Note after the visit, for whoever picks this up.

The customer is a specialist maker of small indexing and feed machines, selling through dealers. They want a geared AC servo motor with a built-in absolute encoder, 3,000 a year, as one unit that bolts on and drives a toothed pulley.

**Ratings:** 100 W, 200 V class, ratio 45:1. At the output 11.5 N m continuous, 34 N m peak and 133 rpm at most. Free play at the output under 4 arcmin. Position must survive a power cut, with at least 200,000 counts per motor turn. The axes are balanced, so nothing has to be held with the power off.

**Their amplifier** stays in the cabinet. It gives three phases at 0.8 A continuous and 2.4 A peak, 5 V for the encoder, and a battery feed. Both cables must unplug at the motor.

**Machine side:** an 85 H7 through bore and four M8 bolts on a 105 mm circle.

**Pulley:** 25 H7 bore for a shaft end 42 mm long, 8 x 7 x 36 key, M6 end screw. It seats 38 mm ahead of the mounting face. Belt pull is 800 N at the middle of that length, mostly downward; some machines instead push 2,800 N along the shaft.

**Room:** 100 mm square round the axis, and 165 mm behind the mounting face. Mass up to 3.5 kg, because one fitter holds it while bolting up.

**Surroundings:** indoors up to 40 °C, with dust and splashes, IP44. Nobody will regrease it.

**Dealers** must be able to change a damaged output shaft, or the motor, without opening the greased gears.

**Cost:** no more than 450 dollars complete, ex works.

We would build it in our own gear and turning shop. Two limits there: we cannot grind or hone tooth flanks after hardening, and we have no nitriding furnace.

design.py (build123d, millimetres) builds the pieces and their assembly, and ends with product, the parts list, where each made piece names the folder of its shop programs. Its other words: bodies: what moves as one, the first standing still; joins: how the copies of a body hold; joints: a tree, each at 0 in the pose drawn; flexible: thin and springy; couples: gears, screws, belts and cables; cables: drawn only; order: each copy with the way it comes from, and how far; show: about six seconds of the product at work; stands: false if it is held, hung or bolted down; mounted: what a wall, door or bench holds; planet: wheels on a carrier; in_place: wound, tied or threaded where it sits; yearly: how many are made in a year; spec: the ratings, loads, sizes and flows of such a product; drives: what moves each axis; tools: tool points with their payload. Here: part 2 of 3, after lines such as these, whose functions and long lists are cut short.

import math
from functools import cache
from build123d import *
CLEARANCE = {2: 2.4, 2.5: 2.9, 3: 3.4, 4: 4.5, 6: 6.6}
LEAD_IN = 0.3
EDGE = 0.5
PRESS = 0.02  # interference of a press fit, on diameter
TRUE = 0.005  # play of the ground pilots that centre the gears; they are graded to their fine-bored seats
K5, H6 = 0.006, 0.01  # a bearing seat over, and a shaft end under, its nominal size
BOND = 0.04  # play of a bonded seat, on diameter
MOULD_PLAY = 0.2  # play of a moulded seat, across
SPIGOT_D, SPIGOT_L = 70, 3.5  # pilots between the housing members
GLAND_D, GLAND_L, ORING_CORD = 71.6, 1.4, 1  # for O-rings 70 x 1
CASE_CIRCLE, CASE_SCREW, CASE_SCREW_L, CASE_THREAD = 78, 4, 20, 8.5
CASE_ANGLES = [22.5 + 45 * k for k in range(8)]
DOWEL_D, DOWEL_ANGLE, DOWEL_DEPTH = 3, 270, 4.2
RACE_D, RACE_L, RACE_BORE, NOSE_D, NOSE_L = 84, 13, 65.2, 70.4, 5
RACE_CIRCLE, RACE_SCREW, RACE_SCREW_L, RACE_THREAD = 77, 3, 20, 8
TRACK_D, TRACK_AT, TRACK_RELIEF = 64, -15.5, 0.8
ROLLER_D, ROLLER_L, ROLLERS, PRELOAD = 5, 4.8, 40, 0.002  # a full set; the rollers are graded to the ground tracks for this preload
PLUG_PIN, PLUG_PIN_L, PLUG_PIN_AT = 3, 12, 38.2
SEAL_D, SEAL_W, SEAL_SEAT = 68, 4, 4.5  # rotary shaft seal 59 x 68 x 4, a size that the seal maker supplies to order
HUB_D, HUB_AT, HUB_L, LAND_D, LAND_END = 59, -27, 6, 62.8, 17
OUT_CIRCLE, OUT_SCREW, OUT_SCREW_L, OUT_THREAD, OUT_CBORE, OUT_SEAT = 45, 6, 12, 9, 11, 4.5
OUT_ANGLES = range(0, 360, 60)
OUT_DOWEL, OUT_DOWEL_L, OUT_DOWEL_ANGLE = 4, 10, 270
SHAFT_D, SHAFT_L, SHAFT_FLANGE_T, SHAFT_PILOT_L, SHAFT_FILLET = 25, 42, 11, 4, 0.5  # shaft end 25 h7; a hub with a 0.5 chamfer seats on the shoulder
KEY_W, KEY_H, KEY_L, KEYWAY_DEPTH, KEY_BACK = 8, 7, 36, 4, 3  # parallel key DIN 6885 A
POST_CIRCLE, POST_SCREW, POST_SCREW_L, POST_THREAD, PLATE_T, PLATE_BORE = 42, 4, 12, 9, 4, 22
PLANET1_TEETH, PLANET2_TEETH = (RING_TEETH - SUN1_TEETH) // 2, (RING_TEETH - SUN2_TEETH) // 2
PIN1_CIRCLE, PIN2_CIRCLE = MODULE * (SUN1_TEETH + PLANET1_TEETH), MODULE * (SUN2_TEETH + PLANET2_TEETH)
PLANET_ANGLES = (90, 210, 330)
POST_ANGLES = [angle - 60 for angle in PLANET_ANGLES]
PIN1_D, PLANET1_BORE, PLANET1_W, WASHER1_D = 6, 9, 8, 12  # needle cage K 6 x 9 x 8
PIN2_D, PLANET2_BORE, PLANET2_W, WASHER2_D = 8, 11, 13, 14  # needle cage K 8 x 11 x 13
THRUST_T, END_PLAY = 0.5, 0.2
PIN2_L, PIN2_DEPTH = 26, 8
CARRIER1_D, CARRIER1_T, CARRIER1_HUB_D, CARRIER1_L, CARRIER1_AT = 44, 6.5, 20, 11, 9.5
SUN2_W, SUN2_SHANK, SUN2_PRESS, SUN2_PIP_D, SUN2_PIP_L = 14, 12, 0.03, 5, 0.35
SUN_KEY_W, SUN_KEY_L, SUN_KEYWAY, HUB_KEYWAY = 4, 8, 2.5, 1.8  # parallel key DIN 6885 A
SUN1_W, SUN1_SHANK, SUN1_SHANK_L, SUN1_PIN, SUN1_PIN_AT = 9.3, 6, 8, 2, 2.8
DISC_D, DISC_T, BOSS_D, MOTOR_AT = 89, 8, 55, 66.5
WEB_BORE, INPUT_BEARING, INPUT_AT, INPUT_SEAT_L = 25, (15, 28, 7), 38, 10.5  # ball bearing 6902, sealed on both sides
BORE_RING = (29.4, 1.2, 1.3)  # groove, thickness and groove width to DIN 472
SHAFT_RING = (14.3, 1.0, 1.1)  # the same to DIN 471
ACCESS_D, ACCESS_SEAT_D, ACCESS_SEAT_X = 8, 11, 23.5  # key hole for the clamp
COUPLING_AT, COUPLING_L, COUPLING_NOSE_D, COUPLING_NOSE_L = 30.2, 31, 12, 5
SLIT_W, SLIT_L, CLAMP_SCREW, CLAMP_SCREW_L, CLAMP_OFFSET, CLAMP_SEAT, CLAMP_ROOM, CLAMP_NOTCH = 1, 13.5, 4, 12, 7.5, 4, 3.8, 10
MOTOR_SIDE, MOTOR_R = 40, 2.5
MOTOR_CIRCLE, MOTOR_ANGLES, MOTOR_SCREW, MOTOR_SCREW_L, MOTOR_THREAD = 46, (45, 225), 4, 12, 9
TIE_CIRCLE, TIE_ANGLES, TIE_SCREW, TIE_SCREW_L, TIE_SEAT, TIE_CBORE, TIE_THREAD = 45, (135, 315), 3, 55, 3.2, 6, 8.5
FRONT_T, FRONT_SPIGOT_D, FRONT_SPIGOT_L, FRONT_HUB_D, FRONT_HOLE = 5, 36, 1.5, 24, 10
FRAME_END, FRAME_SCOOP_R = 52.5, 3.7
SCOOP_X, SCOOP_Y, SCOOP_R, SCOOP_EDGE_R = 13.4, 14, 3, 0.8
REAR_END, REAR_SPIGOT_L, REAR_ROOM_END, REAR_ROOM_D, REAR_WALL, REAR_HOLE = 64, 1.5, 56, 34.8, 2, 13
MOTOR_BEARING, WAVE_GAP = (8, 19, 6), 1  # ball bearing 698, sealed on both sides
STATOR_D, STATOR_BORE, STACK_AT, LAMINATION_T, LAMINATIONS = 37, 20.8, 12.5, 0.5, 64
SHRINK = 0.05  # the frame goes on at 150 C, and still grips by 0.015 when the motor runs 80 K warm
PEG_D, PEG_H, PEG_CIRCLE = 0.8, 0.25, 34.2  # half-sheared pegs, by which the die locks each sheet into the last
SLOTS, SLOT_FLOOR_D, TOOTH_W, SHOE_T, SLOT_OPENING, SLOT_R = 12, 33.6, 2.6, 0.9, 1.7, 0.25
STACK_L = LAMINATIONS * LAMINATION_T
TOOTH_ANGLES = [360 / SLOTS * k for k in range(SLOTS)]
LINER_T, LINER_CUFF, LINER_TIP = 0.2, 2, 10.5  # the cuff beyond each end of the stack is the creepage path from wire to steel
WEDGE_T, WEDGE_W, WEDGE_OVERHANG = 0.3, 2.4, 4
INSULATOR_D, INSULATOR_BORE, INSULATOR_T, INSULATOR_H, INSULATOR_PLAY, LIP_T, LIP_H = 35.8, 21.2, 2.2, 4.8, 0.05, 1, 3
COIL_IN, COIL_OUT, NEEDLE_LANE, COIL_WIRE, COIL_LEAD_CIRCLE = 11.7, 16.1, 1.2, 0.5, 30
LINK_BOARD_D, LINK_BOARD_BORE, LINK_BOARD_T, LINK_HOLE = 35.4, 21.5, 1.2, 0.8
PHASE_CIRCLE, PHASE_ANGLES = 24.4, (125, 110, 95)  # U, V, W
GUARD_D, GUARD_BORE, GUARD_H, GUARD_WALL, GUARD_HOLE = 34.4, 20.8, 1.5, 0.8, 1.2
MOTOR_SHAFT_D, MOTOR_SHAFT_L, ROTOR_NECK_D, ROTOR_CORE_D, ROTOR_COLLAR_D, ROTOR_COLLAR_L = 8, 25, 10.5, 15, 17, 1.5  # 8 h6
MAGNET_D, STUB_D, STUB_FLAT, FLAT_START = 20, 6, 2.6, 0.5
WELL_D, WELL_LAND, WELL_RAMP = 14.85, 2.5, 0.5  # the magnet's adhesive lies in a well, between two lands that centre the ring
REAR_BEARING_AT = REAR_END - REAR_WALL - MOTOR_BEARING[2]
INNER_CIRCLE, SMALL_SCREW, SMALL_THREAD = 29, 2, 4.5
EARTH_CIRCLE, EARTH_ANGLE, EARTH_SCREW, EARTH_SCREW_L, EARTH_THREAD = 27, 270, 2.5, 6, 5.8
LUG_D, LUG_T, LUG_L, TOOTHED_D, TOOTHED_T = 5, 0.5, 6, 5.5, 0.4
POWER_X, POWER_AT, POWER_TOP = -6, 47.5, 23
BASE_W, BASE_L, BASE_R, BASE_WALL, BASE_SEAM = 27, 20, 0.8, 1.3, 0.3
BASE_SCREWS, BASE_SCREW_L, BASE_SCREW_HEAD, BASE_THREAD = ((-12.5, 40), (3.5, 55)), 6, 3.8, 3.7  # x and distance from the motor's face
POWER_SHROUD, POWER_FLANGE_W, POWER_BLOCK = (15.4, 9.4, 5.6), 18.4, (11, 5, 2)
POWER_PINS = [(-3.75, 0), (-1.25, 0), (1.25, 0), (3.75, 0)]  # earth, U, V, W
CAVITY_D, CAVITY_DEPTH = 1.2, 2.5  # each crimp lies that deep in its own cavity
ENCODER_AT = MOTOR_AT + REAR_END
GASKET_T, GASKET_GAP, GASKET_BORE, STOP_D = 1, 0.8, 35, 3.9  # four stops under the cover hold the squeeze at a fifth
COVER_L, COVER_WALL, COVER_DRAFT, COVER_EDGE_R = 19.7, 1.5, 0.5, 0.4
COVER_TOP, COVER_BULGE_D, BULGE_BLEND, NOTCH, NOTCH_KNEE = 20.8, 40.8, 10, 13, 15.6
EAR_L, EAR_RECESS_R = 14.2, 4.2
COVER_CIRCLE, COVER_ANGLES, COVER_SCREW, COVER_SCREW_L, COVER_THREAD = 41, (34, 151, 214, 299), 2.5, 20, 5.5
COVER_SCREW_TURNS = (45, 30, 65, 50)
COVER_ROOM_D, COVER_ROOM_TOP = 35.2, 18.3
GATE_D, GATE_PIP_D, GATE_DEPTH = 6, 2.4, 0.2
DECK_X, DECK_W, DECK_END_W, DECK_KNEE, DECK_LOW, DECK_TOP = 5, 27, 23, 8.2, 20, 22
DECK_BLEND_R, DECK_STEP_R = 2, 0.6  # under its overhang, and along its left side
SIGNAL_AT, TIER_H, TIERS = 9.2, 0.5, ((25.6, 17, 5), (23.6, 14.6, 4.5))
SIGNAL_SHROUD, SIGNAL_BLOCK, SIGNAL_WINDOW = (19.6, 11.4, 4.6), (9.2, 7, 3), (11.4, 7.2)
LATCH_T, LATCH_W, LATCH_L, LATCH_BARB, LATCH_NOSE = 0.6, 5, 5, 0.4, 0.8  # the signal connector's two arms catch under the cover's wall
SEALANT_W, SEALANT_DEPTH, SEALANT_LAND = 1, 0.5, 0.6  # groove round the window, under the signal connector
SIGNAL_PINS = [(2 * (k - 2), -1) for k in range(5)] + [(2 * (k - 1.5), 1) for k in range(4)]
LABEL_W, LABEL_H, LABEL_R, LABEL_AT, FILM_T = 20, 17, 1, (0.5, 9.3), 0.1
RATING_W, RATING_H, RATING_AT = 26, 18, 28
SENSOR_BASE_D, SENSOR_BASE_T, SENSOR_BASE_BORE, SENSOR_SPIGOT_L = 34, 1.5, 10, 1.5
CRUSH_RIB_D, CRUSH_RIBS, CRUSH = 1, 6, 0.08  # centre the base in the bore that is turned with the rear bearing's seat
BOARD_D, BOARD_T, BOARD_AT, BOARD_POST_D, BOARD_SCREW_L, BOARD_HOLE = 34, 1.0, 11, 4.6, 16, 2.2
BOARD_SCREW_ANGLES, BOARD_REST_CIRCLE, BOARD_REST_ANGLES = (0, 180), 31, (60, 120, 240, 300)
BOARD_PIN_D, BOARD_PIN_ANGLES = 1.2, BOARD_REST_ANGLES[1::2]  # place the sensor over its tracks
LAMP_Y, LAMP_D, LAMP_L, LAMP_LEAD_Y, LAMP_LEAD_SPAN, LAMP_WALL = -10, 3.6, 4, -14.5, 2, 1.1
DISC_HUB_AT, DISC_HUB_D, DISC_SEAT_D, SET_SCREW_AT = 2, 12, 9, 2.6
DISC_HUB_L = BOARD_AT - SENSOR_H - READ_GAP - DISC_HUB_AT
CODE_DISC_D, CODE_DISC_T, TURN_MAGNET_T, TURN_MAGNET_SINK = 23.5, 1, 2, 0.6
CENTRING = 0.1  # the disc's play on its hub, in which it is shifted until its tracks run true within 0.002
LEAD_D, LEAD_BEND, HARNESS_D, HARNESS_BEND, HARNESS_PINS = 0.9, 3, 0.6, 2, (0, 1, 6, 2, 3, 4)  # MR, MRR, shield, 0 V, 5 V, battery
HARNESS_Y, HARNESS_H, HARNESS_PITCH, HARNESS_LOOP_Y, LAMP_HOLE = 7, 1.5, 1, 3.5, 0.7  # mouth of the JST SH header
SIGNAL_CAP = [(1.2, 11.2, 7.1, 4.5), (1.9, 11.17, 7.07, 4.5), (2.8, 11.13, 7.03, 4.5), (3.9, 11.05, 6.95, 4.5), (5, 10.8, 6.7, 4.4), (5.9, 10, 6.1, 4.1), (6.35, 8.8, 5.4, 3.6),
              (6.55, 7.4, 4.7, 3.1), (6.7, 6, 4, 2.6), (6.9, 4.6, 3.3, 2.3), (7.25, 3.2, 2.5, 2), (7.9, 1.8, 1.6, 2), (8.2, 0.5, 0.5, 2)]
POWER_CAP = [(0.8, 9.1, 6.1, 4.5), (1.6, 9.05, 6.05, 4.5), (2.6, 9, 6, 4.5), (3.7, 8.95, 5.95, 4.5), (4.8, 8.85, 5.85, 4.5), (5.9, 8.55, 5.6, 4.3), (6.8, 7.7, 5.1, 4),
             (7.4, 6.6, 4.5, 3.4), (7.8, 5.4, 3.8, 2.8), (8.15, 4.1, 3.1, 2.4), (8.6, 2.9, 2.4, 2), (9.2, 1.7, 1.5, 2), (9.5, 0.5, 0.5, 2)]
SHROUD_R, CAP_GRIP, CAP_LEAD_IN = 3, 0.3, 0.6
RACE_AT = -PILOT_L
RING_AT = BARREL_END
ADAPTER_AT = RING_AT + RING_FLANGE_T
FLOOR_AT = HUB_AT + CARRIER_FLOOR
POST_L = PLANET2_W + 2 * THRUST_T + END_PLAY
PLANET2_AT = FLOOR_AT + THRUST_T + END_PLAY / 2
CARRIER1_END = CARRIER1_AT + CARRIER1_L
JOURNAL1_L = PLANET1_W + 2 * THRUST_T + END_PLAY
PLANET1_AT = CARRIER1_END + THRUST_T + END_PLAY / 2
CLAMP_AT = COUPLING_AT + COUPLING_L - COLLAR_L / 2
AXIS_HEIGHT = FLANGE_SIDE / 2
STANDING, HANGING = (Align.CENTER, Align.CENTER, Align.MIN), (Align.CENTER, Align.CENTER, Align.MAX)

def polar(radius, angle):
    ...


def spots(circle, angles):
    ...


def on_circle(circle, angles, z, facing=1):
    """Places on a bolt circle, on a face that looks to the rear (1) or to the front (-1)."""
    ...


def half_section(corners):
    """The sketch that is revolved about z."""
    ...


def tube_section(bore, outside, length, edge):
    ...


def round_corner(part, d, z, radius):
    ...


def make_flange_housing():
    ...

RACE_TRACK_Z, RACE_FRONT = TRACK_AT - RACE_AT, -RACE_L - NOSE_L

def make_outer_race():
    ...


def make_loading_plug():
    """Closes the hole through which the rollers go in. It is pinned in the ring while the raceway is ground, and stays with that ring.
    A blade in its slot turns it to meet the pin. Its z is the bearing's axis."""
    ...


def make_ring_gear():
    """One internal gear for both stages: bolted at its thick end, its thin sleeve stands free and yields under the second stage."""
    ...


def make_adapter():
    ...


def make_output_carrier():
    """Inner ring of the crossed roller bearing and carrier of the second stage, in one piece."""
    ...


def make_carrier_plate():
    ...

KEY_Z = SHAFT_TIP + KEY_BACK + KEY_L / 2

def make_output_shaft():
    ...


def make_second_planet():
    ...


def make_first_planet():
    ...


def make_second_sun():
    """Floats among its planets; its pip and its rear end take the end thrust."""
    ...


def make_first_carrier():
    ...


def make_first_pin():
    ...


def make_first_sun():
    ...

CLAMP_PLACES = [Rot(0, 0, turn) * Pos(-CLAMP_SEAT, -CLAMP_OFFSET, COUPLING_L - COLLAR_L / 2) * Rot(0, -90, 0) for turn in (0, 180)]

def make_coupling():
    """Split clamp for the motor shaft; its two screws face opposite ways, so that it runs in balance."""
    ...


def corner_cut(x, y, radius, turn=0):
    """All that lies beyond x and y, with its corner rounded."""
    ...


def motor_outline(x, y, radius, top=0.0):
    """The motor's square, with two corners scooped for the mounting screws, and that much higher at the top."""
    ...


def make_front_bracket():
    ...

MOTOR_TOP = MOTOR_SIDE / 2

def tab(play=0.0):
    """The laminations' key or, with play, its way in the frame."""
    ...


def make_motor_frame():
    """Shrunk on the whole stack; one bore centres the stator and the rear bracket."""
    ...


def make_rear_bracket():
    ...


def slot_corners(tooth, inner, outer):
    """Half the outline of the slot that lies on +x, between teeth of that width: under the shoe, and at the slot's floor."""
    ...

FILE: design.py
def slot_outline(inset=0.0):
    """The slot that lies on +x, with its mouth, that much inside the steel."""
    floor, mouth = SLOT_FLOOR_D / 2 - inset, SLOT_OPENING / 2 - inset
    (x0, y0), (x1, y1) = slot_corners(TOOTH_W + 2 * inset, STATOR_BORE / 2 + SHOE_T + inset, floor)
    with BuildSketch() as sketch:
        with BuildLine():
            Polyline((x1, -y1), (x0, -y0), (x0, -mouth), (x0 - 2, -mouth), (x0 - 2, mouth), (x0, mouth), (x0, y0), (x1, y1))
            ThreePointArc((x1, y1), (floor, 0), (x1, -y1))
        make_face()
        fillet(sketch.vertices().filter_by(lambda v: abs(v.Y) > mouth + 0.01), SLOT_R - inset)
    return sketch.sketch


PEG_SPOTS = spots(PEG_CIRCLE, TOOTH_ANGLES[::2])


def make_lamination():
    with BuildPart() as lamination:
        with BuildSketch():
            Circle((STATOR_D + SHRINK) / 2)
            add(tab())
            Circle(STATOR_BORE / 2, mode=Mode.SUBTRACT)
            slot = slot_outline()
            with PolarLocations(0, SLOTS, 180 / SLOTS):
                add(slot, mode=Mode.SUBTRACT)
        extrude(amount=LAMINATION_T)
        with Locations(*PEG_SPOTS):
            Cylinder(PEG_D / 2, PEG_H, align=STANDING, mode=Mode.SUBTRACT)
            with Locations((0, 0, LAMINATION_T)):
                Cylinder((PEG_D + PRESS) / 2, PEG_H, align=STANDING)
    return lamination.part


def peg_pockets():
    pocket = Cylinder((PEG_D + MOULD_PLAY) / 2, PEG_H + 0.1, align=STANDING, mode=Mode.PRIVATE)
    return [Pos(x, y) * pocket for x, y in PEG_SPOTS]


def make_end_insulator():
    """A bar on each tooth's end, between the liners' cuffs, lifts the wire over them; the outer wall and twelve lips keep the coils in place."""
    wall, lip = SLOT_FLOOR_D + 2 * INSULATOR_PLAY, INSULATOR_BORE + 2 * LIP_T
    lean, pockets = 2 * INSULATOR_H * math.tan(math.radians(1)), peg_pockets()
    with BuildPart() as insulator:
        revolve(half_section([(INSULATOR_BORE, 0), (wall + 1, 0), (wall + 1, INSULATOR_T), (lip, INSULATOR_T), (lip, LIP_H), (INSULATOR_BORE, LIP_H)]), Axis.Z)
        with BuildSketch():
            with PolarLocations(0, SLOTS):
                Rectangle(INSULATOR_D, TOOTH_W - 2 * INSULATOR_PLAY, align=(Align.MIN, Align.CENTER))
        extrude(amount=LIP_H, mode=Mode.INTERSECT)
        revolve(half_section([(wall, 0), (INSULATOR_D, 0), (INSULATOR_D - lean, INSULATOR_H), (wall + lean, INSULATOR_H)]), Axis.Z)
        add(pockets, mode=Mode.SUBTRACT)
    return insulator.part


COIL_LEAD_ANGLES = [tooth + way * 90 / SLOTS for tooth in TOOTH_ANGLES for way in (-1, 1)]


def make_connection_board():
    with BuildPart() as board:
        with BuildSketch():
            Circle(LINK_BOARD_D / 2)
            Circle(LINK_BOARD_BORE / 2, mode=Mode.SUBTRACT)
            with Locations(*spots(COIL_LEAD_CIRCLE, COIL_LEAD_ANGLES), *spots(PHASE_CIRCLE, PHASE_ANGLES)):
                Circle(LINK_HOLE / 2, mode=Mode.SUBTRACT)
        extrude(amount=LINK_BOARD_T)
    return board.part


def guard_room():
    inner, outer = GUARD_BORE + 2 * GUARD_WALL, GUARD_D - 2 * GUARD_WALL
    with BuildPart(mode=Mode.PRIVATE) as room:
        revolve(half_section([(inner, 0), (outer, 0), (outer, GUARD_H - GUARD_WALL), (inner, GUARD_H - GUARD_WALL)]), Axis.Z)
        with Locations(*spots(PHASE_CIRCLE, PHASE_ANGLES)):
            Cylinder(GUARD_HOLE / 2, GUARD_H, align=STANDING)
    return room.part


def make_joint_guard():
    """Covers every solder joint of the connection board, and stops the earth screw from backing out."""
    room = guard_room()
    with BuildPart() as guard:
        revolve(half_section([(GUARD_BORE, 0), (GUARD_D, 0), (GUARD_D, GUARD_H, 0.2), (GUARD_BORE, GUARD_H, 0.2)]), Axis.Z)
        add(room, mode=Mode.SUBTRACT)
    return guard.part


BEARING_SEAT_D, STACK_END = MOTOR_BEARING[0] + K5, STACK_AT + STACK_L
STUB_AT = REAR_END + DISC_HUB_AT
STUB_END = STUB_AT + DISC_HUB_L - TURN_MAGNET_T - TURN_MAGNET_SINK
ROTOR_FRONT = [(MOTOR_SHAFT_D - H6, -MOTOR_SHAFT_L, EDGE), (MOTOR_SHAFT_D - H6, -1), (BEARING_SEAT_D, -0.8), (BEARING_SEAT_D, MOTOR_BEARING[2]),
               (ROTOR_NECK_D, MOTOR_BEARING[2], 0.2), (ROTOR_NECK_D, STACK_AT), (ROTOR_CORE_D - BOND, STACK_AT, EDGE), (ROTOR_CORE_D - BOND, STACK_END),
               (ROTOR_COLLAR_D, STACK_END, 0.2)]
ROTOR_REAR = [(ROTOR_COLLAR_D, STACK_END + ROTOR_COLLAR_L, 0.2), (ROTOR_NECK_D, STACK_END + ROTOR_COLLAR_L), (ROTOR_NECK_D, REAR_BEARING_AT, 0.2),
              (BEARING_SEAT_D, REAR_BEARING_AT), (BEARING_SEAT_D, STUB_AT, LEAD_IN), (STUB_D - TRUE, STUB_AT), (STUB_D - TRUE, STUB_END, LEAD_IN)]
ROTOR_WELL = [(ROTOR_CORE_D - BOND, STACK_AT + WELL_LAND), (WELL_D, STACK_AT + WELL_LAND + WELL_RAMP),
              (WELL_D, STACK_END - WELL_LAND - WELL_RAMP), (ROTOR_CORE_D - BOND, STACK_END - WELL_LAND)]


def make_rotor_shaft():
    """Shaft and rotor core in one; the flat on its stub takes the encoder hub's set screw."""
    with BuildPart() as shaft:
        revolve(half_section([(0, -MOTOR_SHAFT_L), *ROTOR_FRONT, *ROTOR_REAR, (0, STUB_END)]), Axis.Z)
        revolve(half_section(ROTOR_WELL), Axis.Z, mode=Mode.SUBTRACT)
        with Locations((0, STUB_FLAT, STUB_AT + FLAT_START)):
            Box(STUB_D, 1, DISC_HUB_L, align=(Align.CENTER, Align.MIN, Align.MIN), mode=Mode.SUBTRACT)
    return shaft.part


BASE_H = POWER_TOP - MOTOR_TOP
BASE_SCREW_SPOTS = [(x - POWER_X, POWER_AT - station) for x, station in BASE_SCREWS]


def base_room():
    """The pocket under the power base, which holds the connector's flange down on the frame."""
    with BuildSketch() as sketch:
        RectangleRounded(POWER_FLANGE_W + 2 * MOULD_PLAY, POWER_SHROUD[1] + 2 * MOULD_PLAY, 1)
    return extrude(sketch.sketch, BASE_H - BASE_WALL, taper=1, mode=Mode.PRIVATE)


def make_power_base():
    """The seam round its foot takes the bead of sealant. Its z points up, its y to the front."""
    room, (width, length, _) = base_room(), POWER_SHROUD
    with BuildPart() as base:
        with BuildSketch():
            RectangleRounded(BASE_W - 2 * BASE_SEAM, BASE_L - 2 * BASE_SEAM, BASE_R - BASE_SEAM)
        extrude(amount=BASE_SEAM)
        with BuildSketch(Plane.XY.offset(BASE_SEAM)):
            RectangleRounded(BASE_W, BASE_L, BASE_R)
        extrude(amount=BASE_H - BASE_SEAM, taper=1)
        fillet(base.edges().group_by(Axis.Z)[-1], 0.2)
        add(room, mode=Mode.SUBTRACT)
        with BuildSketch():
            RectangleRounded(width + MOULD_PLAY, length + MOULD_PLAY, SHROUD_R + MOULD_PLAY / 2)
        extrude(amount=BASE_H, mode=Mode.SUBTRACT)
        with Locations(*[(x, y, BASE_H) for x, y in BASE_SCREW_SPOTS]):
            CounterSinkHole(BOARD_HOLE / 2, BASE_SCREW_HEAD / 2, BASE_H, 90)
    return base.part


# ================================================================ encoder
def notch(mirrored):
    """The upper left corner that the cover leaves free, or its mirror image at the lower right."""
    far = MOTOR_SIDE
    points = [(-NOTCH, far), (-far, far), (-far, NOTCH), (-NOTCH_KNEE, NOTCH), (-NOTCH, NOTCH_KNEE)]
    with BuildSketch() as sketch:
        Polygon([(y, x) for x, y in points[::-1]] if mirrored else points, align=None)
    return sketch.sketch


@cache
def cover_outline():
    """The cover's foot, with the four ears for its screws."""
    with BuildSketch() as bulge:
        Circle(COVER_BULGE_D / 2)
        Rectangle(MOTOR_SIDE, NOTCH, align=(Align.MIN, Align.CENTER), mode=Mode.INTERSECT)
    with BuildSketch() as sketch:
        with Locations((0, -MOTOR_SIDE / 2)):
            Rectangle(MOTOR_SIDE, MOTOR_SIDE / 2 + COVER_TOP, align=(Align.CENTER, Align.MIN))
        add([notch(False), notch(True), *[corner_cut(SCOOP_X, SCOOP_Y, SCOOP_R, turn) for turn in (0, 180)]], mode=Mode.SUBTRACT)
        fillet(sketch.vertices().filter_by(lambda v: max(abs(v.X), abs(v.Y)) > MOTOR_SIDE / 2 - 0.01), 0.8)
        with Locations(*[Rot(0, 0, angle) for angle in (0, 180, 270)]):
            add(bulge.sketch)
        fillet(sketch.vertices().filter_by(lambda v: abs(math.hypot(v.X, v.Y) - COVER_BULGE_D / 2) < 1e-3), BULGE_BLEND)
        fillet(sketch.vertices().filter_by(lambda v: abs(abs(v.X) + abs(v.Y) - NOTCH - NOTCH_KNEE) < 1e-3), 0.8)
    return sketch.sketch


def ear_recesses(grow=0.0):
    """Room for the four screw heads; two lie in the scooped corners. Grown or shrunk, it follows all four screws."""
    radius = EAR_RECESS_R + grow
    with BuildSketch() as sketch:
        ears = list(zip(spots(COVER_CIRCLE, COVER_ANGLES), (0, 180, 180, 270)))
        for (x, y), way in ears if grow else ears[1::2]:
            with Locations(Pos(x, y) * Rot(0, 0, way) * Pos(5, 0)):
                SlotCenterToCenter(10, 2 * radius)
        add([corner_cut(SCOOP_X + 0.1 - grow, SCOOP_Y / 2 - grow, radius, turn) for turn in (0, 180)])
    return sketch.sketch


@cache
def cover_body():
    """The outside of the encoder cover, with the deck that carries the signal connector."""
    lean = math.tan(math.radians(COVER_DRAFT))
    recesses = mirror(extrude(ear_recesses(), COVER_L - EAR_L, taper=1, mode=Mode.PRIVATE), Plane.XY.offset(COVER_L / 2), mode=Mode.PRIVATE)
    with BuildPart() as body:
        extrude(cover_outline(), COVER_L)
        draft(body.faces() - body.faces().filter_by(Plane.XY), Plane.XY, COVER_DRAFT)
        add(recesses, mode=Mode.SUBTRACT)
        for z, width in ((0, DECK_W + 0.2), (DECK_KNEE, DECK_W), (COVER_L, DECK_END_W)):
            with BuildSketch(Plane.XY.offset(z)):
                with Locations((DECK_X, DECK_TOP)):
                    Rectangle(width, DECK_TOP - DECK_LOW - z * lean + 0.1, align=(Align.CENTER, Align.MAX))
        loft(ruled=True)
        lengthwise = body.edges().filter_by(lambda e: abs((e % 0.5).Z) > 0.9)
        fillet(lengthwise.filter_by(lambda e: math.dist(tuple(e.center())[:2], (SCOOP_X, DECK_LOW)) < 0.3), DECK_BLEND_R)
        lengthwise = body.edges().filter_by(lambda e: abs((e % 0.5).Z) > 0.9)
        fillet(lengthwise.filter_by(lambda e: abs(e.center().Y - COVER_TOP) < 0.2 and DECK_X - DECK_W / 2 - 0.2 < e.center().X < 0), DECK_STEP_R)
        fillet(body.edges().group_by(Axis.Z)[-1], COVER_EDGE_R)
        for k, tier in enumerate(TIERS):
            with BuildSketch(Plane.XZ.offset(-DECK_TOP - k * TIER_H)):
                with Locations((DECK_X, SIGNAL_AT)):
                    RectangleRounded(*tier)
            extrude(amount=-TIER_H)
        with Locations(*spots(COVER_CIRCLE, COVER_ANGLES)):
            Cylinder(STOP_D / 2, GASKET_GAP, align=HANGING)
        with Locations((0, 0, COVER_L)):
            Cone(GATE_D / 2 - GATE_DEPTH, GATE_D / 2, GATE_DEPTH, align=HANGING, mode=Mode.SUBTRACT)
            Cone(GATE_PIP_D / 2, GATE_PIP_D / 2 - GATE_DEPTH, GATE_DEPTH, align=HANGING)
    return body.part


@cache
def room_outline(with_board):
    """The inside of the cover: one wall in from the outside, and round where the board lies."""
    side, step = MOTOR_SIDE / 2 - COVER_WALL, NOTCH - COVER_WALL
    with BuildSketch() as sketch:
        with Locations((0, -side)):
            Rectangle(2 * step, side + COVER_ROOM_TOP, align=(Align.CENTER, Align.MIN))
        Rectangle(2 * side, 2 * step)
        add(ear_recesses(COVER_WALL - 0.2), mode=Mode.SUBTRACT)
        if with_board:
            Circle(COVER_ROOM_D / 2)
    return sketch.sketch


@cache
def cover_room():
    with BuildPart() as room:
        extrude(room_outline(True), EAR_L - COVER_WALL, taper=COVER_DRAFT)
        extrude(room_outline(False), COVER_L - COVER_WALL, taper=COVER_DRAFT)
    return room.part


def signal_window():
    with BuildSketch(Plane.XZ.offset(-DECK_TOP - len(TIERS) * TIER_H)) as sketch:
        with Locations((DECK_X, SIGNAL_AT)):
            Rectangle(*SIGNAL_WINDOW)
    return extrude(sketch.sketch, LATCH_L + 0.5, taper=COVER_DRAFT, mode=Mode.PRIVATE)


def sealant_groove():
    """Takes the bead of liquid gasket in which the signal connector is bedded."""
    with BuildSketch(Plane.XZ.offset(-DECK_TOP - len(TIERS) * TIER_H)) as sketch:
        with Locations((DECK_X, SIGNAL_AT)):
            for margin, mode in ((SEALANT_LAND + SEALANT_W, Mode.ADD), (SEALANT_LAND, Mode.SUBTRACT)):
                RectangleRounded(*[side + 2 * margin for side in SIGNAL_WINDOW], margin, mode=mode)
    return extrude(sketch.sketch, SEALANT_DEPTH, taper=COVER_DRAFT, mode=Mode.PRIVATE)


def cover_screw_holes():
    """Cored from the inside, and narrowing toward the screw's head."""
    pin = Cone(CLEARANCE[COVER_SCREW] / 2, CLEARANCE[COVER_SCREW] / 2 - 0.13, GASKET_GAP + EAR_L, align=STANDING, mode=Mode.PRIVATE)
    return [Pos(x, y, -GASKET_GAP) * pin for x, y in spots(COVER_CIRCLE, COVER_ANGLES)]


def make_encoder_cover():
    body, hollows = cover_body(), [cover_room(), signal_window(), sealant_groove(), *cover_screw_holes()]
    with BuildPart() as cover:
        add(body)
        for hollow in hollows:
            add(hollow, mode=Mode.SUBTRACT)
    return cover.part


def make_cover_gasket():
    """Runs inside the four screws, with a notch for each stop."""
    with BuildPart() as gasket:
        with BuildSketch():
            add(motor_outline(SCOOP_X, SCOOP_Y, SCOOP_R))
            add([notch(False), notch(True)], mode=Mode.SUBTRACT)
            Circle(GASKET_BORE / 2, mode=Mode.SUBTRACT)
            add(ear_recesses((STOP_D + MOULD_PLAY / 2) / 2 - EAR_RECESS_R), mode=Mode.SUBTRACT)
        extrude(amount=GASKET_T)
    return gasket.part


def board_screw_holes():
    pin = Cone(BOARD_HOLE / 2 + 0.1, BOARD_HOLE / 2, BOARD_AT, align=STANDING, mode=Mode.PRIVATE)
    return [Pos(x, y) * pin for x, y in spots(INNER_CIRCLE, BOARD_SCREW_ANGLES)]


def make_encoder_base():
    """Carries the lamp in front of the code disc, and the board behind it."""
    holes = board_screw_holes()
    with BuildPart() as base:
        revolve(half_section([(SENSOR_BASE_BORE, -SENSOR_SPIGOT_L), (REAR_HOLE - MOULD_PLAY, -SENSOR_SPIGOT_L, LEAD_IN), (REAR_HOLE - MOULD_PLAY, 0), (SENSOR_BASE_D, 0),
                              (SENSOR_BASE_D - 0.1, SENSOR_BASE_T), (SENSOR_BASE_BORE + 0.1, SENSOR_BASE_T)]), Axis.Z)
        with Locations(*on_circle(INNER_CIRCLE, BOARD_SCREW_ANGLES, SENSOR_BASE_T)):
            Cone(BOARD_POST_D / 2 + 0.1, BOARD_POST_D / 2, BOARD_AT - SENSOR_BASE_T, align=STANDING)
        add(holes, mode=Mode.SUBTRACT)
        with PolarLocations((REAR_HOLE + CRUSH - CRUSH_RIB_D) / 2, CRUSH_RIBS):
            Cylinder(CRUSH_RIB_D / 2, SENSOR_SPIGOT_L - LEAD_IN, align=HANGING)
        with Locations(*on_circle(BOARD_REST_CIRCLE, BOARD_REST_ANGLES, SENSOR_BASE_T)):
            Cone(1.3, 1.1, BOARD_AT - SENSOR_BASE_T, align=STANDING)
        with Locations(*on_circle(BOARD_REST_CIRCLE, BOARD_PIN_ANGLES, BOARD_AT)):
            Cone(BOARD_PIN_D / 2, BOARD_PIN_D / 2 - 0.1, BOARD_T + LEAD_IN, align=STANDING)
        with Locations((0, LAMP_Y, SENSOR_BASE_T)):
            Cone(LAMP_D / 2 + LAMP_WALL + 0.05, LAMP_D / 2 + LAMP_WALL, 2.5, align=STANDING)
            Cylinder((LAMP_D + MOULD_PLAY) / 2, LAMP_L, align=STANDING, mode=Mode.SUBTRACT)
            Box(LAMP_LEAD_SPAN + 0.8, LAMP_D, LAMP_L, align=(Align.CENTER, Align.MAX, Align.MIN), mode=Mode.SUBTRACT)
    return base.part


DISC_SEAT_Z = DISC_HUB_L - CODE_DISC_T
DISC_HUB_OUTSIDE = [(DISC_HUB_D, 0, LEAD_IN), (DISC_HUB_D, DISC_SEAT_Z, 0.2), (DISC_SEAT_D - CENTRING, DISC_SEAT_Z), (DISC_SEAT_D - CENTRING, DISC_HUB_L, LEAD_IN)]


def make_disc_hub():
    with BuildPart() as hub:
        revolve(half_section([(STUB_D, 0, LEAD_IN), *DISC_HUB_OUTSIDE, (STUB_D, DISC_HUB_L, LEAD_IN)]), Axis.Z)
        with Locations(Pos(0, DISC_HUB_D / 2, SET_SCREW_AT) * Rot(-90, 0, 0)):
            Hole(SMALL_SCREW / 2, DISC_HUB_D / 2)
    return hub.part


LAMP_PADS = [(way * LAMP_LEAD_SPAN / 2, LAMP_LEAD_Y) for way in (-1, 1)]


def make_encoder_board():
    with BuildPart() as board:
        with BuildSketch():
            Circle(BOARD_D / 2)
            with Locations(*spots(INNER_CIRCLE, BOARD_SCREW_ANGLES)):
                Circle(BOARD_HOLE / 2, mode=Mode.SUBTRACT)
            with Locations(*LAMP_PADS):
                Circle(LAMP_HOLE / 2, mode=Mode.SUBTRACT)
            with Locations(*spots(BOARD_REST_CIRCLE, BOARD_PIN_ANGLES)):
                Circle(BOARD_PIN_D / 2, mode=Mode.SUBTRACT)
        extrude(amount=BOARD_T)
    return board.part


# ================================================================ caps and labels
def pillow(z, a, b, fullness):
    """A closed outline between an ellipse (fullness 2) and a rectangle."""
    turns = [math.tau * k / 32 for k in range(32)]
    reach = [(abs(math.cos(t)) ** fullness + abs(math.sin(t)) ** fullness) ** (-1 / fullness) for t in turns]
    return Wire([Edge.make_spline([Vector(a * r * math.cos(t), b * r * math.sin(t), z) for t, r in zip(turns, reach)], periodic=True, parameters=list(range(33)))])


def cap_body(rows):
    z, a, b, fullness = rows[0]
    rim = [(z * h, a - z * back, b - z * back, fullness) for h, back in ((0, 0.6), (0.2, 0.3), (0.55, 0.08), (1, 0))]
    return Solid.make_loft([pillow(*row) for row in rim]), Solid.make_loft([pillow(*row) for row in rows])


def cap_room(shroud):
    """Wider than the shroud at the mouth, and tight on it from there on."""
    width, length, height = shroud
    with BuildPart() as room:
        for z, play in ((0, MOULD_PLAY), (CAP_LEAD_IN, -CAP_GRIP), (height, -CAP_GRIP - 0.1)):
            with BuildSketch(Plane.XY.offset(z)):
                RectangleRounded(width + play, length + play, SHROUD_R + play / 2)
        loft(ruled=True)
    return room.part


def cap(rows, shroud):
    skin, room = cap_body(rows), cap_room(shroud)
    with BuildPart() as part:
        for half in skin:
            add(half)
        add(room, mode=Mode.SUBTRACT)
    return part.part


def make_signal_cap():
    return cap(SIGNAL_CAP, SIGNAL_SHROUD)


def make_power_cap():
    return cap(POWER_CAP, POWER_SHROUD)


def film(width, height):
    with BuildPart() as label:
        with BuildSketch():
            RectangleRounded(width, height, LABEL_R)
        extrude(amount=FILM_T)
    return label.part


def make_warning_label():
    return film(LABEL_W, LABEL_H)


def make_rating_plate():
    return film(RATING_W, RATING_H)


# ================================================================ bought parts
def shank(size, length, top=0.0):
    return [(0, -length), (size, -length, 0.1 * size), (size, top)]


def hex_socket(across, z, depth):
    """With the cone that the punch leaves round its mouth."""
    with BuildSketch(Plane.XY.offset(z)) as sketch:
        RegularPolygon(across / 2, 6, major_radius=False)
    extrude(sketch.sketch, -depth, mode=Mode.SUBTRACT)
    with Locations((0, 0, z)):
        Cone(0.48 * across, 0.61 * across, 0.1 * across, align=HANGING, mode=Mode.SUBTRACT)


def cross_recess(size, z):
    """Four wings, and the pyramid between them."""
    for plane in (Plane.XZ, Plane.YZ):
        with BuildSketch(plane) as wing:
            Polygon((-0.55 * size, z), (-0.15 * size, z - size / 2), (0.15 * size, z - size / 2), (0.55 * size, z), align=None)
        extrude(wing.sketch, 0.13 * size, both=True, mode=Mode.SUBTRACT)
    with BuildSketch(Plane.XY.offset(z)) as middle:
        RegularPolygon(0.48 * size, 4)
    extrude(middle.sketch, -0.55 * size, taper=25, mode=Mode.SUBTRACT)

def make_cap_screw(size, length):
    head, key = {3: (5.5, 2.5), 4: (7, 3), 6: (10, 5)}[size]
    with BuildPart() as screw:
        revolve(half_section([*shank(size, length), (head, 0), (head, size), (0, size)]), Axis.Z)
        round_corner(screw, head, size, 0.12 * size)
        hex_socket(key, size, 0.55 * size)
    return screw.part


def make_flat_screw(size, length, head, key=None):
    with BuildPart() as screw:
        revolve(half_section([*shank(size, length, (size - head) / 2), (head, 0), (0, 0)]), Axis.Z)
        hex_socket(key, 0, 0.44 * size) if key else cross_recess(size, 0)
    return screw.part


def make_pan_screw(size, length, head, height):
    with BuildPart() as screw:
        revolve(half_section([*shank(size, length), (head, 0), (head, height), (0, height)]), Axis.Z)
        fillet(screw.edges().filter_by(GeomType.CIRCLE).sort_by(Axis.Z)[-1], 0.5 * height)
        cross_recess(size, height)
    return screw.part


def make_set_screw(size, length):
    with BuildPart() as screw:
        revolve(half_section([*shank(size, length), (0, 0)]), Axis.Z)
        hex_socket(0.45 * size, 0, 1.2)
    return screw.part


def make_pin(d, length, edge=None):
    edge = edge or 0.1 * d
    with BuildPart() as pin:
        revolve(half_section([(0, 0), (d, 0, edge), (d, length, edge), (0, length)]), Axis.Z)
    return pin.part


def make_ring(bore, outside, length, edge=0.0):
    with BuildPart() as ring:
        if edge:
            revolve(tube_section(bore, outside, length, edge), Axis.Z)
        else:
            revolve(half_section([(bore, 0), (outside, 0), (outside, length), (bore, length)]), Axis.Z)
    return ring.part


def make_bearing(bore, outside, width):
    """The inner ring, and the outer ring with its balls and seals."""
    wall = 0.16 * (outside - bore)
    circle, ball = (bore + outside) / 2, 0.27 * (outside - bore)
    with BuildPart() as inner:
        revolve(half_section([(bore, 0, LEAD_IN), (bore + 2 * wall, 0), (bore + 2 * wall, width), (bore, width, LEAD_IN)]), Axis.Z)
        with Locations((0, 0, width / 2)):
            Torus(circle / 2, ball / 2 + 0.01, mode=Mode.SUBTRACT)
    lip, shoulder = bore + 2 * wall + 0.1, outside - 2 * wall
    with BuildPart() as outer:
        revolve(half_section([(lip, 0.8), (lip, 0.3), (shoulder, 0.3), (shoulder, 0), (outside, 0, LEAD_IN), (outside, width, LEAD_IN), (shoulder, width),
                              (shoulder, width - 0.3), (lip, width - 0.3), (lip, width - 0.8), (shoulder, width - 0.8), (shoulder, 0.8)]), Axis.Z)
        with Locations((0, 0, width / 2)), PolarLocations(circle / 2, int(1.8 * circle / ball), 10):
            Sphere(ball / 2, rotation=(0, 90, 0))
    return inner.part, outer.part


def make_key(width, height, length):
    with BuildPart() as key:
        with BuildSketch():
            SlotOverall(length, width)
        extrude(amount=height)
        chamfer(key.edges().group_by(Axis.Z)[0] + key.edges().group_by(Axis.Z)[-1], 0.2)
    return key.part


def make_circlip(groove, thickness, band):
    """A positive band stands outside its groove (DIN 471), a negative one inside (DIN 472)."""
    lug = groove / 2 + 0.95 * band
    with BuildPart() as clip:
        with BuildSketch():
            Circle(groove / 2 + max(band, 0))
            Circle(groove / 2 + min(band, 0), mode=Mode.SUBTRACT)
            with Locations(*spots(2 * lug, (90 - 130 / lug, 90 + 130 / lug))):
                Circle(1.5)
                Circle(0.7, mode=Mode.SUBTRACT)
            Rectangle(1.6, groove, align=(Align.CENTER, Align.MIN), mode=Mode.SUBTRACT)
        extrude(amount=thickness)
    return clip.part


def make_o_ring():
    with BuildPart() as ring:
        Torus((SPIGOT_D + ORING_CORD) / 2, ORING_CORD / 2)
    return ring.part


def make_lip_seal():
    with BuildPart() as seal:
        revolve(half_section([(SEAL_D + 0.1, 0), (SEAL_D + 0.1, SEAL_W, LEAD_IN), (SEAL_D - 2.4, SEAL_W), (SEAL_D - 2.4, 1.2), (HUB_D + 3, 1.2), (HUB_D + 3, SEAL_W - 0.4),
                              (HUB_D + 1, SEAL_W - 0.4), (HUB_D - 0.3, SEAL_W - 1.2), (HUB_D + 1, 1.4), (HUB_D + 1, 0)]), Axis.Z)
    return seal.part


def make_access_plug():
    with BuildPart() as plug:
        revolve(half_section([(0, 0), (ACCESS_D - 3, 0), (ACCESS_D - 3, -5), (ACCESS_D + 0.3, -5, EDGE), (ACCESS_D + 0.3, 0), (ACCESS_SEAT_D - 0.5, 0),
                              (ACCESS_SEAT_D - 0.5, 1.2, LEAD_IN), (0, 1.2)]), Axis.Z)
    return plug.part


def make_wave_washer():
    """Three waves, drawn 0.2 higher than its gap."""
    sheet, rise = 0.2, WAVE_GAP / 2
    rims = [Edge.make_spline([(*polar(d / 2, a), rise * (1 + math.cos(math.radians(3 * a))) - 0.1) for a in range(0, 360, 10)], periodic=True) for d in (15.5, 18.5)]
    with BuildPart() as washer:
        add(Solid.extrude(Face.make_surface_from_curves(*rims), (0, 0, sheet)))
    return washer.part


def make_slot_liner():
    """Lines the slot, the backs of both shoes and the mouth, and stands out of the stack at both ends."""
    steel, room = slot_outline(), slot_outline(LINER_T)
    with BuildPart() as liner:
        with BuildSketch(Plane.XY.offset(-LINER_CUFF)):
            add(steel)
            add(room, mode=Mode.SUBTRACT)
            Rectangle(2 * LINER_TIP, STATOR_D, mode=Mode.SUBTRACT)
        extrude(amount=STACK_L + 2 * LINER_CUFF)
    return liner.part


def make_slot_wedge():
    """Pushed down the needle's lane after winding: its bar shuts the slot's mouth, and its web parts the two coils."""
    (shoe, _), _ = slot_corners(TOOTH_W + 2 * LINER_T, STATOR_BORE / 2 + SHOE_T + LINER_T, SLOT_FLOOR_D / 2)
    with BuildPart() as wedge:
        with BuildSketch(Plane.XY.offset(-WEDGE_OVERHANG)):
            with Locations((shoe, 0)):
                Rectangle(WEDGE_T, WEDGE_W, align=(Align.MIN, Align.CENTER))
                Rectangle(SLOT_FLOOR_D / 2 - LINER_T - shoe, WEDGE_T, align=(Align.MIN, Align.CENTER))
        extrude(amount=STACK_L + 2 * WEDGE_OVERHANG)
    return wedge.part


def make_coil():
    """The turns round the tooth on +x, with both ends led to the connection board."""
    width, length, half = TOOTH_W + 2 * LINER_T, STACK_L + 2 * INSULATOR_T, math.pi / SLOTS
    with BuildPart() as coil:
        for x in (COIL_IN, COIL_OUT):
            build = x * math.tan(half) - NEEDLE_LANE / 2 / math.cos(half) - width / 2
            with BuildSketch(Plane.YZ.offset(x)):
                RectangleRounded(width + 2 * build, length + 2 * build, build)
        loft(ruled=True)
        Box(STATOR_D, width, length, mode=Mode.SUBTRACT)
        with BuildSketch(Plane.XY.offset(length / 2 + 0.5)):
            with Locations(*spots(COIL_LEAD_CIRCLE, COIL_LEAD_ANGLES[:2])):
                Circle(COIL_WIRE / 2)
        extrude(amount=INSULATOR_H - INSULATOR_T + LINK_BOARD_T - 0.3)
    return coil.part


def make_earth_lug():
    with BuildPart() as lug:
        with BuildSketch():
            Circle(LUG_D / 2)
            Rectangle(LUG_L, 2 * LEAD_D, align=(Align.MAX, Align.CENTER))
            Circle(EARTH_SCREW / 2 + 0.1, mode=Mode.SUBTRACT)
        extrude(amount=LUG_T)
    return lug.part


def make_toothed_washer():
    with BuildPart() as washer:
        with BuildSketch():
            Circle(TOOTHED_D / 2)
            Circle(EARTH_SCREW / 2 + 0.1, mode=Mode.SUBTRACT)
            with PolarLocations(TOOTHED_D / 2, 6):
                Rectangle(1.2, 1.1, mode=Mode.SUBTRACT)
        extrude(amount=TOOTHED_T)
    return washer.part


def make_lamp():
    """A lamp with a collimating lens; its leads are bent round the code disc to the board."""
    lead, reach = 0.45, LAMP_Y - LAMP_LEAD_Y
    with BuildPart() as lamp:
        Cylinder(LAMP_D / 2, LAMP_L, align=STANDING)
        fillet(lamp.edges().filter_by(GeomType.CIRCLE).sort_by(Axis.Z)[-1], 1.2)
        with Locations(*[(x, -reach, 0.3) for x, _ in LAMP_PADS]):
            Box(lead, reach, lead, align=(Align.CENTER, Align.MIN, Align.MIN))
            Box(lead, lead, BOARD_AT + BOARD_T - SENSOR_BASE_T + 0.3, align=STANDING)
    return lamp.part


def keyed_shroud(shroud, pins, pin_d, foot=0.0):
    """What the plug meets; it reaches that far below the face on which the cap sits."""
    width, length, height = shroud
    with BuildPart() as socket:
        with BuildSketch(Plane.XY.offset(-foot)):
            RectangleRounded(width, length, SHROUD_R)
        extrude(amount=foot + height)
        chamfer(socket.edges().group_by(Axis.Z)[-1], LEAD_IN)
        with BuildSketch(Plane.XY.offset(1)):
            RectangleRounded(width - 2.4, length - 2.4, SHROUD_R - 1.2)
            with Locations((width / 5, length / 2 - 1.2)):
                Rectangle(1.5, 2, mode=Mode.SUBTRACT)
        extrude(amount=height, mode=Mode.SUBTRACT)
        with Locations(*pins):
            Cylinder(pin_d / 2, height - 0.8, align=STANDING)
    return socket.part


def make_power_receptacle():
    """Its flange lies under the power base. The leads' crimp contacts click into closed cavities from the rear, so that no live metal is bare."""
    shroud, (width, length, depth) = keyed_shroud(POWER_SHROUD, POWER_PINS, 1, BASE_WALL), POWER_BLOCK
    with BuildPart() as socket:
        add(shroud)
        with BuildSketch(Plane.XY.offset(-BASE_H)):
            RectangleRounded(POWER_FLANGE_W, POWER_SHROUD[1], 1)
        extrude(amount=BASE_H - BASE_WALL)
        with BuildSketch(Plane.XY.offset(-BASE_H)):
            RectangleRounded(width, length, 1)
        extrude(amount=-depth)
        with Locations(*[Pos(x, -length / 2, -BASE_H - depth / 2) * Rot(90, 0, 0) for x, _ in POWER_PINS]):
            Hole(CAVITY_D / 2, CAVITY_DEPTH)
    return socket.part


def make_signal_receptacle():
    """Its block and its two latching arms go through the cover's wall; the tails stand 1.4 out of the block."""
    shroud, side = keyed_shroud(SIGNAL_SHROUD, SIGNAL_PINS, 0.6), SIGNAL_WINDOW[0] / 2 - 0.05
    with BuildPart() as socket:
        add(shroud)
        Box(*SIGNAL_BLOCK, align=HANGING)
        with Locations(*SIGNAL_PINS):
            Cylinder(0.3, SIGNAL_BLOCK[2] + 1.4, align=HANGING)
        with BuildSketch(Plane.XZ):
            Polygon((side - LATCH_T, 0), (side - LATCH_T, -LATCH_L - LATCH_NOSE), (side - 0.1, -LATCH_L - LATCH_NOSE), (side + LATCH_BARB, -LATCH_L), (side, -LATCH_L), (side, 0), align=None)
            mirror(about=Plane.YZ)
        extrude(amount=LATCH_W / 2, both=True)
    return socket.part


# ================================================================ assembly
MAIN = Pos(0, 0, AXIS_HEIGHT) * Rot(90, 0, 0)
FLIP, UPRIGHT = Rot(180, 0, 0), Rot(-90, 0, 0)


def at(station, x=0.0, y=0.0):
    return MAIN * Pos(x, y, station)


def around(circle, angles, station, facing=1):
    return [MAIN * place for place in on_circle(circle, angles, station, facing)]


def planet_places(circle, teeth, station):
    return [at(station) * Rot(0, 0, angle) * Pos(circle / 2) * Rot(0, 0, 180 / teeth) for angle in PLANET_ANGLES]


ROLLER_ANGLES = [360 / ROLLERS * k for k in range(ROLLERS)]
ROLLER_PLACES = [at(TRACK_AT) * Rot(0, 0, angle) * Pos(TRACK_D / 2) * Rot(0, 45 * (-1) ** k, 0) * Pos(0, 0, -ROLLER_L / 2) for k, angle in enumerate(ROLLER_ANGLES)]
COVER_AT, STACK_STATION = ENCODER_AT + GASKET_GAP, MOTOR_AT + STACK_AT
LINK_BOARD_AT = MOTOR_AT + STACK_END + INSULATOR_H
SIGNAL_TOP = DECK_TOP + len(TIERS) * TIER_H
POWER_PLACE = at(MOTOR_AT + POWER_AT, POWER_X, POWER_TOP) * UPRIGHT
SIGNAL_PLACE = at(COVER_AT + SIGNAL_AT, DECK_X, SIGNAL_TOP) * UPRIGHT
WASHER_T, SPRING_WASHER_T = 0.5, 0.6

if __name__ == "__main__":
    case_screw, race_screw = make_cap_screw(CASE_SCREW, CASE_SCREW_L), make_cap_screw(RACE_SCREW, RACE_SCREW_L)
    shaft_screw, tie_screw = make_cap_screw(OUT_SCREW, OUT_SCREW_L), make_cap_screw(TIE_SCREW, TIE_SCREW_L)
    motor_screw, clamp_screw = make_cap_screw(MOTOR_SCREW, MOTOR_SCREW_L), make_cap_screw(CLAMP_SCREW, CLAMP_SCREW_L)
    plate_screw = make_flat_screw(POST_SCREW, POST_SCREW_L, 2.24 * POST_SCREW, 2.5)
    base_screw = make_flat_screw(SMALL_SCREW, BASE_SCREW_L, BASE_SCREW_HEAD)
    cover_screw, board_screw = make_pan_screw(COVER_SCREW, COVER_SCREW_L, 4.5, 1.8), make_pan_screw(SMALL_SCREW, BOARD_SCREW_L, 4, 1.6)
    cover_washer, spring_washer = make_ring(2.7, 6, WASHER_T), make_ring(2.6, 4.8, SPRING_WASHER_T, 0.1)
    roller, o_ring = make_pin(ROLLER_D, ROLLER_L, 0.2), make_o_ring()
    second_planet, second_pin = make_second_planet(), make_pin(PIN2_D, PIN2_L, EDGE)
    second_cage, second_washer = make_ring(PIN2_D, PLANET2_BORE, PLANET2_W - 0.2, 0.2), make_ring(PIN2_D + 0.1, WASHER2_D, THRUST_T)
    first_planet, first_pin = make_first_planet(), make_first_pin()
    first_cage, first_washer = make_ring(PIN1_D, PLANET1_BORE, PLANET1_W - 0.2, 0.2), make_ring(PIN1_D + 0.1, WASHER1_D, THRUST_T)
    input_inner, input_outer = make_bearing(*INPUT_BEARING)
    motor_inner, motor_outer = make_bearing(*MOTOR_BEARING)
    lamination, insulator, liner, wedge, coil = make_lamination(), make_end_insulator(), make_slot_liner(), make_slot_wedge(), make_coil()
    cover_screw_places = around(COVER_CIRCLE, COVER_ANGLES, COVER_AT + EAR_L + WASHER_T + SPRING_WASHER_T)
    earth_place = around(EARTH_CIRCLE, [EARTH_ANGLE], MOTOR_AT + REAR_ROOM_END, -1)[0]

    assembly = Compound(children=[
        at(0) * make_flange_housing(),  # Flange housing-1
        at(RACE_AT) * make_outer_race(),  # Outer race-1
        *[place * roller for place in ROLLER_PLACES],  # Roller
        at(TRACK_AT) * make_loading_plug(),  # Loading plug-1
        at(RACE_AT - (RACE_L + PLUG_PIN_L) / 2, PLUG_PIN_AT) * make_pin(PLUG_PIN, PLUG_PIN_L),  # Plug pin-1
        at(RACE_AT + RACE_FRONT + SEAL_SEAT - SEAL_W) * make_lip_seal(),  # Lip seal-1
        around(RACE_CIRCLE, [DOWEL_ANGLE], RACE_AT - 4)[0] * make_pin(DOWEL_D, 8),  # Race dowel-1
        *[place * race_screw for place in around(RACE_CIRCLE, CASE_ANGLES, RACE_AT - RACE_L, -1)],  # Race screw
        *[at(station) * o_ring for station in (RACE_AT + GLAND_L / 2, RING_AT - GLAND_L / 2, ADAPTER_AT + GLAND_L / 2)],  # O-ring
        at(HUB_AT) * make_output_carrier(),  # Output carrier-1
        at(HUB_AT) * make_output_shaft(),  # Output shaft-1
        around(OUT_CIRCLE, [OUT_DOWEL_ANGLE], HUB_AT - OUT_DOWEL_L / 2)[0] * make_pin(OUT_DOWEL, OUT_DOWEL_L),  # Shaft dowel-1
        *[place * shaft_screw for place in around(OUT_CIRCLE, OUT_ANGLES, HUB_AT - OUT_SEAT, -1)],  # Shaft screw
        at(HUB_AT + KEY_Z, 0, SHAFT_D / 2 - KEYWAY_DEPTH) * UPRIGHT * Rot(0, 0, 90) * make_key(KEY_W, KEY_H, KEY_L),  # Output key-1
        *[place * second_pin for place in around(PIN2_CIRCLE, PLANET_ANGLES, FLOOR_AT - PIN2_DEPTH)],  # Second pin
        *[place * second_washer for z in (0, POST_L - THRUST_T) for place in around(PIN2_CIRCLE, PLANET_ANGLES, FLOOR_AT + z)],  # Second thrust washer
        *[place * second_cage for place in around(PIN2_CIRCLE, PLANET_ANGLES, PLANET2_AT + 0.1)],  # Second needle cage
        *[place * second_planet for place in planet_places(PIN2_CIRCLE, PLANET2_TEETH, PLANET2_AT)],  # Second planet
        at(FLOOR_AT + POST_L) * make_carrier_plate(),  # Carrier plate-1
        *[place * plate_screw for place in around(POST_CIRCLE, POST_ANGLES, FLOOR_AT + POST_L + PLATE_T)],  # Plate screw
        at(RING_AT) * make_ring_gear(),  # Ring gear-1
        around(CASE_CIRCLE, [DOWEL_ANGLE], RING_AT - 4)[0] * make_pin(DOWEL_D, 12),  # Ring dowel-1
        at(CARRIER1_AT) * make_second_sun(),  # Second sun-1
        at(CARRIER1_AT + CARRIER1_L / 2, SUN2_SHANK / 2 - SUN_KEYWAY) * Rot(0, 90, 0) * make_key(SUN_KEY_W, SUN_KEY_W, SUN_KEY_L),  # Sun key-1
        at(CARRIER1_AT) * make_first_carrier(),  # First carrier-1
        *[place * first_pin for place in around(PIN1_CIRCLE, PLANET_ANGLES, CARRIER1_END)],  # First pin
        *[place * first_washer for z in (0, JOURNAL1_L - THRUST_T) for place in around(PIN1_CIRCLE, PLANET_ANGLES, CARRIER1_END + z)],  # First thrust washer
        *[place * first_cage for place in around(PIN1_CIRCLE, PLANET_ANGLES, PLANET1_AT + 0.1)],  # First needle cage
        *[place * first_planet for place in planet_places(PIN1_CIRCLE, PLANET1_TEETH, PLANET1_AT)],  # First planet
        at(COUPLING_AT) * make_first_sun(),  # First sun-1
        at(COUPLING_AT + SUN1_PIN_AT, 0, -COUPLING_NOSE_D / 2) * UPRIGHT * make_pin(SUN1_PIN, COUPLING_NOSE_D),  # Sun pin-1
        at(COUPLING_AT) * make_coupling(),  # Coupling-1
        *[at(COUPLING_AT) * place * clamp_screw for place in CLAMP_PLACES],  # Clamp screw
        at(INPUT_AT) * input_inner,  # Input bearing inner ring-1
        at(INPUT_AT) * input_outer,  # Input bearing outer ring-1
        at(INPUT_AT - SHAFT_RING[1]) * make_circlip(SHAFT_RING[0], SHAFT_RING[1], 2),  # Shaft circlip-1
        at(INPUT_AT + INPUT_BEARING[2]) * make_circlip(BORE_RING[0], BORE_RING[1], -2.6),  # Bore circlip-1
        at(ADAPTER_AT) * make_adapter(),  # Adapter-1
        *[place * case_screw for place in around(CASE_CIRCLE, CASE_ANGLES, ADAPTER_AT + DISC_T)],  # Adapter screw
        at(CLAMP_AT, -ACCESS_SEAT_X, -CLAMP_OFFSET) * Rot(0, -90, 0) * make_access_plug(),  # Access plug-1
        at(MOTOR_AT) * make_front_bracket(),  # Front bracket-1
        *[place * motor_screw for place in around(MOTOR_CIRCLE, MOTOR_ANGLES, MOTOR_AT + FRONT_T)],  # Motor screw
        *[place * tie_screw for place in around(TIE_CIRCLE, TIE_ANGLES, MOTOR_AT + TIE_SEAT, -1)],  # Tie screw
        at(MOTOR_AT + FRONT_T) * make_motor_frame(),  # Motor frame-1
        *[at(STACK_STATION + k * LAMINATION_T) * lamination for k in range(LAMINATIONS)],  # Lamination
        *[at(STACK_STATION) * Rot(0, 0, angle + 180 / SLOTS) * liner for angle in TOOTH_ANGLES],  # Slot liner
        at(STACK_STATION) * FLIP * insulator,  # End insulator-1
        at(STACK_STATION + STACK_L) * insulator,  # End insulator-2
        *[at(STACK_STATION + STACK_L / 2) * Rot(0, 0, angle) * coil for angle in TOOTH_ANGLES],  # Coil
        *[at(STACK_STATION) * Rot(0, 0, angle + 180 / SLOTS) * wedge for angle in TOOTH_ANGLES],  # Slot wedge
        at(LINK_BOARD_AT) * make_connection_board(),  # Connection board-1
        at(LINK_BOARD_AT + LINK_BOARD_T) * make_joint_guard(),  # Joint guard-1
        at(MOTOR_AT) * make_rotor_shaft(),  # Rotor shaft-1
        at(STACK_STATION) * make_ring(ROTOR_CORE_D, MAGNET_D, STACK_L, LEAD_IN),  # Rotor magnet-1
        *[at(MOTOR_AT + z) * motor_inner for z in (0, REAR_BEARING_AT)],  # Motor bearing inner ring
        *[at(MOTOR_AT + z) * motor_outer for z in (0, REAR_BEARING_AT)],  # Motor bearing outer ring
        at(MOTOR_AT - WAVE_GAP) * make_wave_washer(),  # Wave washer-1
        at(MOTOR_AT + FRAME_END) * make_rear_bracket(),  # Rear bracket-1
        earth_place * make_earth_lug(),  # Earth lug-1
        earth_place * Pos(0, 0, LUG_T) * make_toothed_washer(),  # Toothed washer-1
        earth_place * Pos(0, 0, LUG_T + TOOTHED_T) * make_pan_screw(EARTH_SCREW, EARTH_SCREW_L, 5, 2.1),  # Earth screw-1
        at(MOTOR_AT + POWER_AT, POWER_X, MOTOR_TOP) * UPRIGHT * make_power_base(),  # Power base-1
        *[at(MOTOR_AT + station, x, POWER_TOP) * UPRIGHT * base_screw for x, station in BASE_SCREWS],  # Base screw
        POWER_PLACE * make_power_receptacle(),  # Power receptacle-1
        POWER_PLACE * make_power_cap(),  # Power cap-1
        at(ENCODER_AT) * make_encoder_base(),  # Encoder base-1
        at(ENCODER_AT + SENSOR_BASE_T, 0, LAMP_Y) * make_lamp(),  # Encoder lamp-1
        at(ENCODER_AT + DISC_HUB_AT) * make_disc_hub(),  # Disc hub-1
        at(ENCODER_AT + DISC_HUB_AT + SET_SCREW_AT, 0, STUB_FLAT + 3) * UPRIGHT * make_set_screw(SMALL_SCREW, 3),  # Set screw-1
        at(ENCODER_AT + DISC_HUB_AT + DISC_SEAT_Z) * make_ring(DISC_SEAT_D, CODE_DISC_D, CODE_DISC_T, 0.2),  # Code disc-1
        at(MOTOR_AT + STUB_END) * make_pin(STUB_D - BOND, TURN_MAGNET_T, 0.15),  # Turn magnet-1
        at(ENCODER_AT + BOARD_AT) * make_encoder_board(),  # Encoder board-1
        *[place * board_screw for place in around(INNER_CIRCLE, BOARD_SCREW_ANGLES, ENCODER_AT + BOARD_AT + BOARD_T)],  # Board screw
        at(ENCODER_AT) * make_cover_gasket(),  # Cover gasket-1
        at(COVER_AT) * make_encoder_cover(),  # Encoder cover-1
        *[place * cover_washer for place in around(COVER_CIRCLE, COVER_ANGLES, COVER_AT + EAR_L)],  # Cover washer
        *[place * spring_washer for place in around(COVER_CIRCLE, COVER_ANGLES, COVER_AT + EAR_L + WASHER_T)],  # Spring washer
        *[place * Rot(0, 0, turn) * cover_screw for place, turn in zip(cover_screw_places, COVER_SCREW_TURNS)],  # Cover screw
        SIGNAL_PLACE * make_signal_receptacle(),  # Signal receptacle-1
        SIGNAL_PLACE * make_signal_cap(),  # Signal cap-1
        at(COVER_AT + COVER_L, *LABEL_AT) * make_warning_label(),  # Warning label-1
        at(MOTOR_AT + RATING_AT, -MOTOR_SIDE / 2) * Rot(0, -90, 0) * make_rating_plate(),  # Rating plate-1
    ])
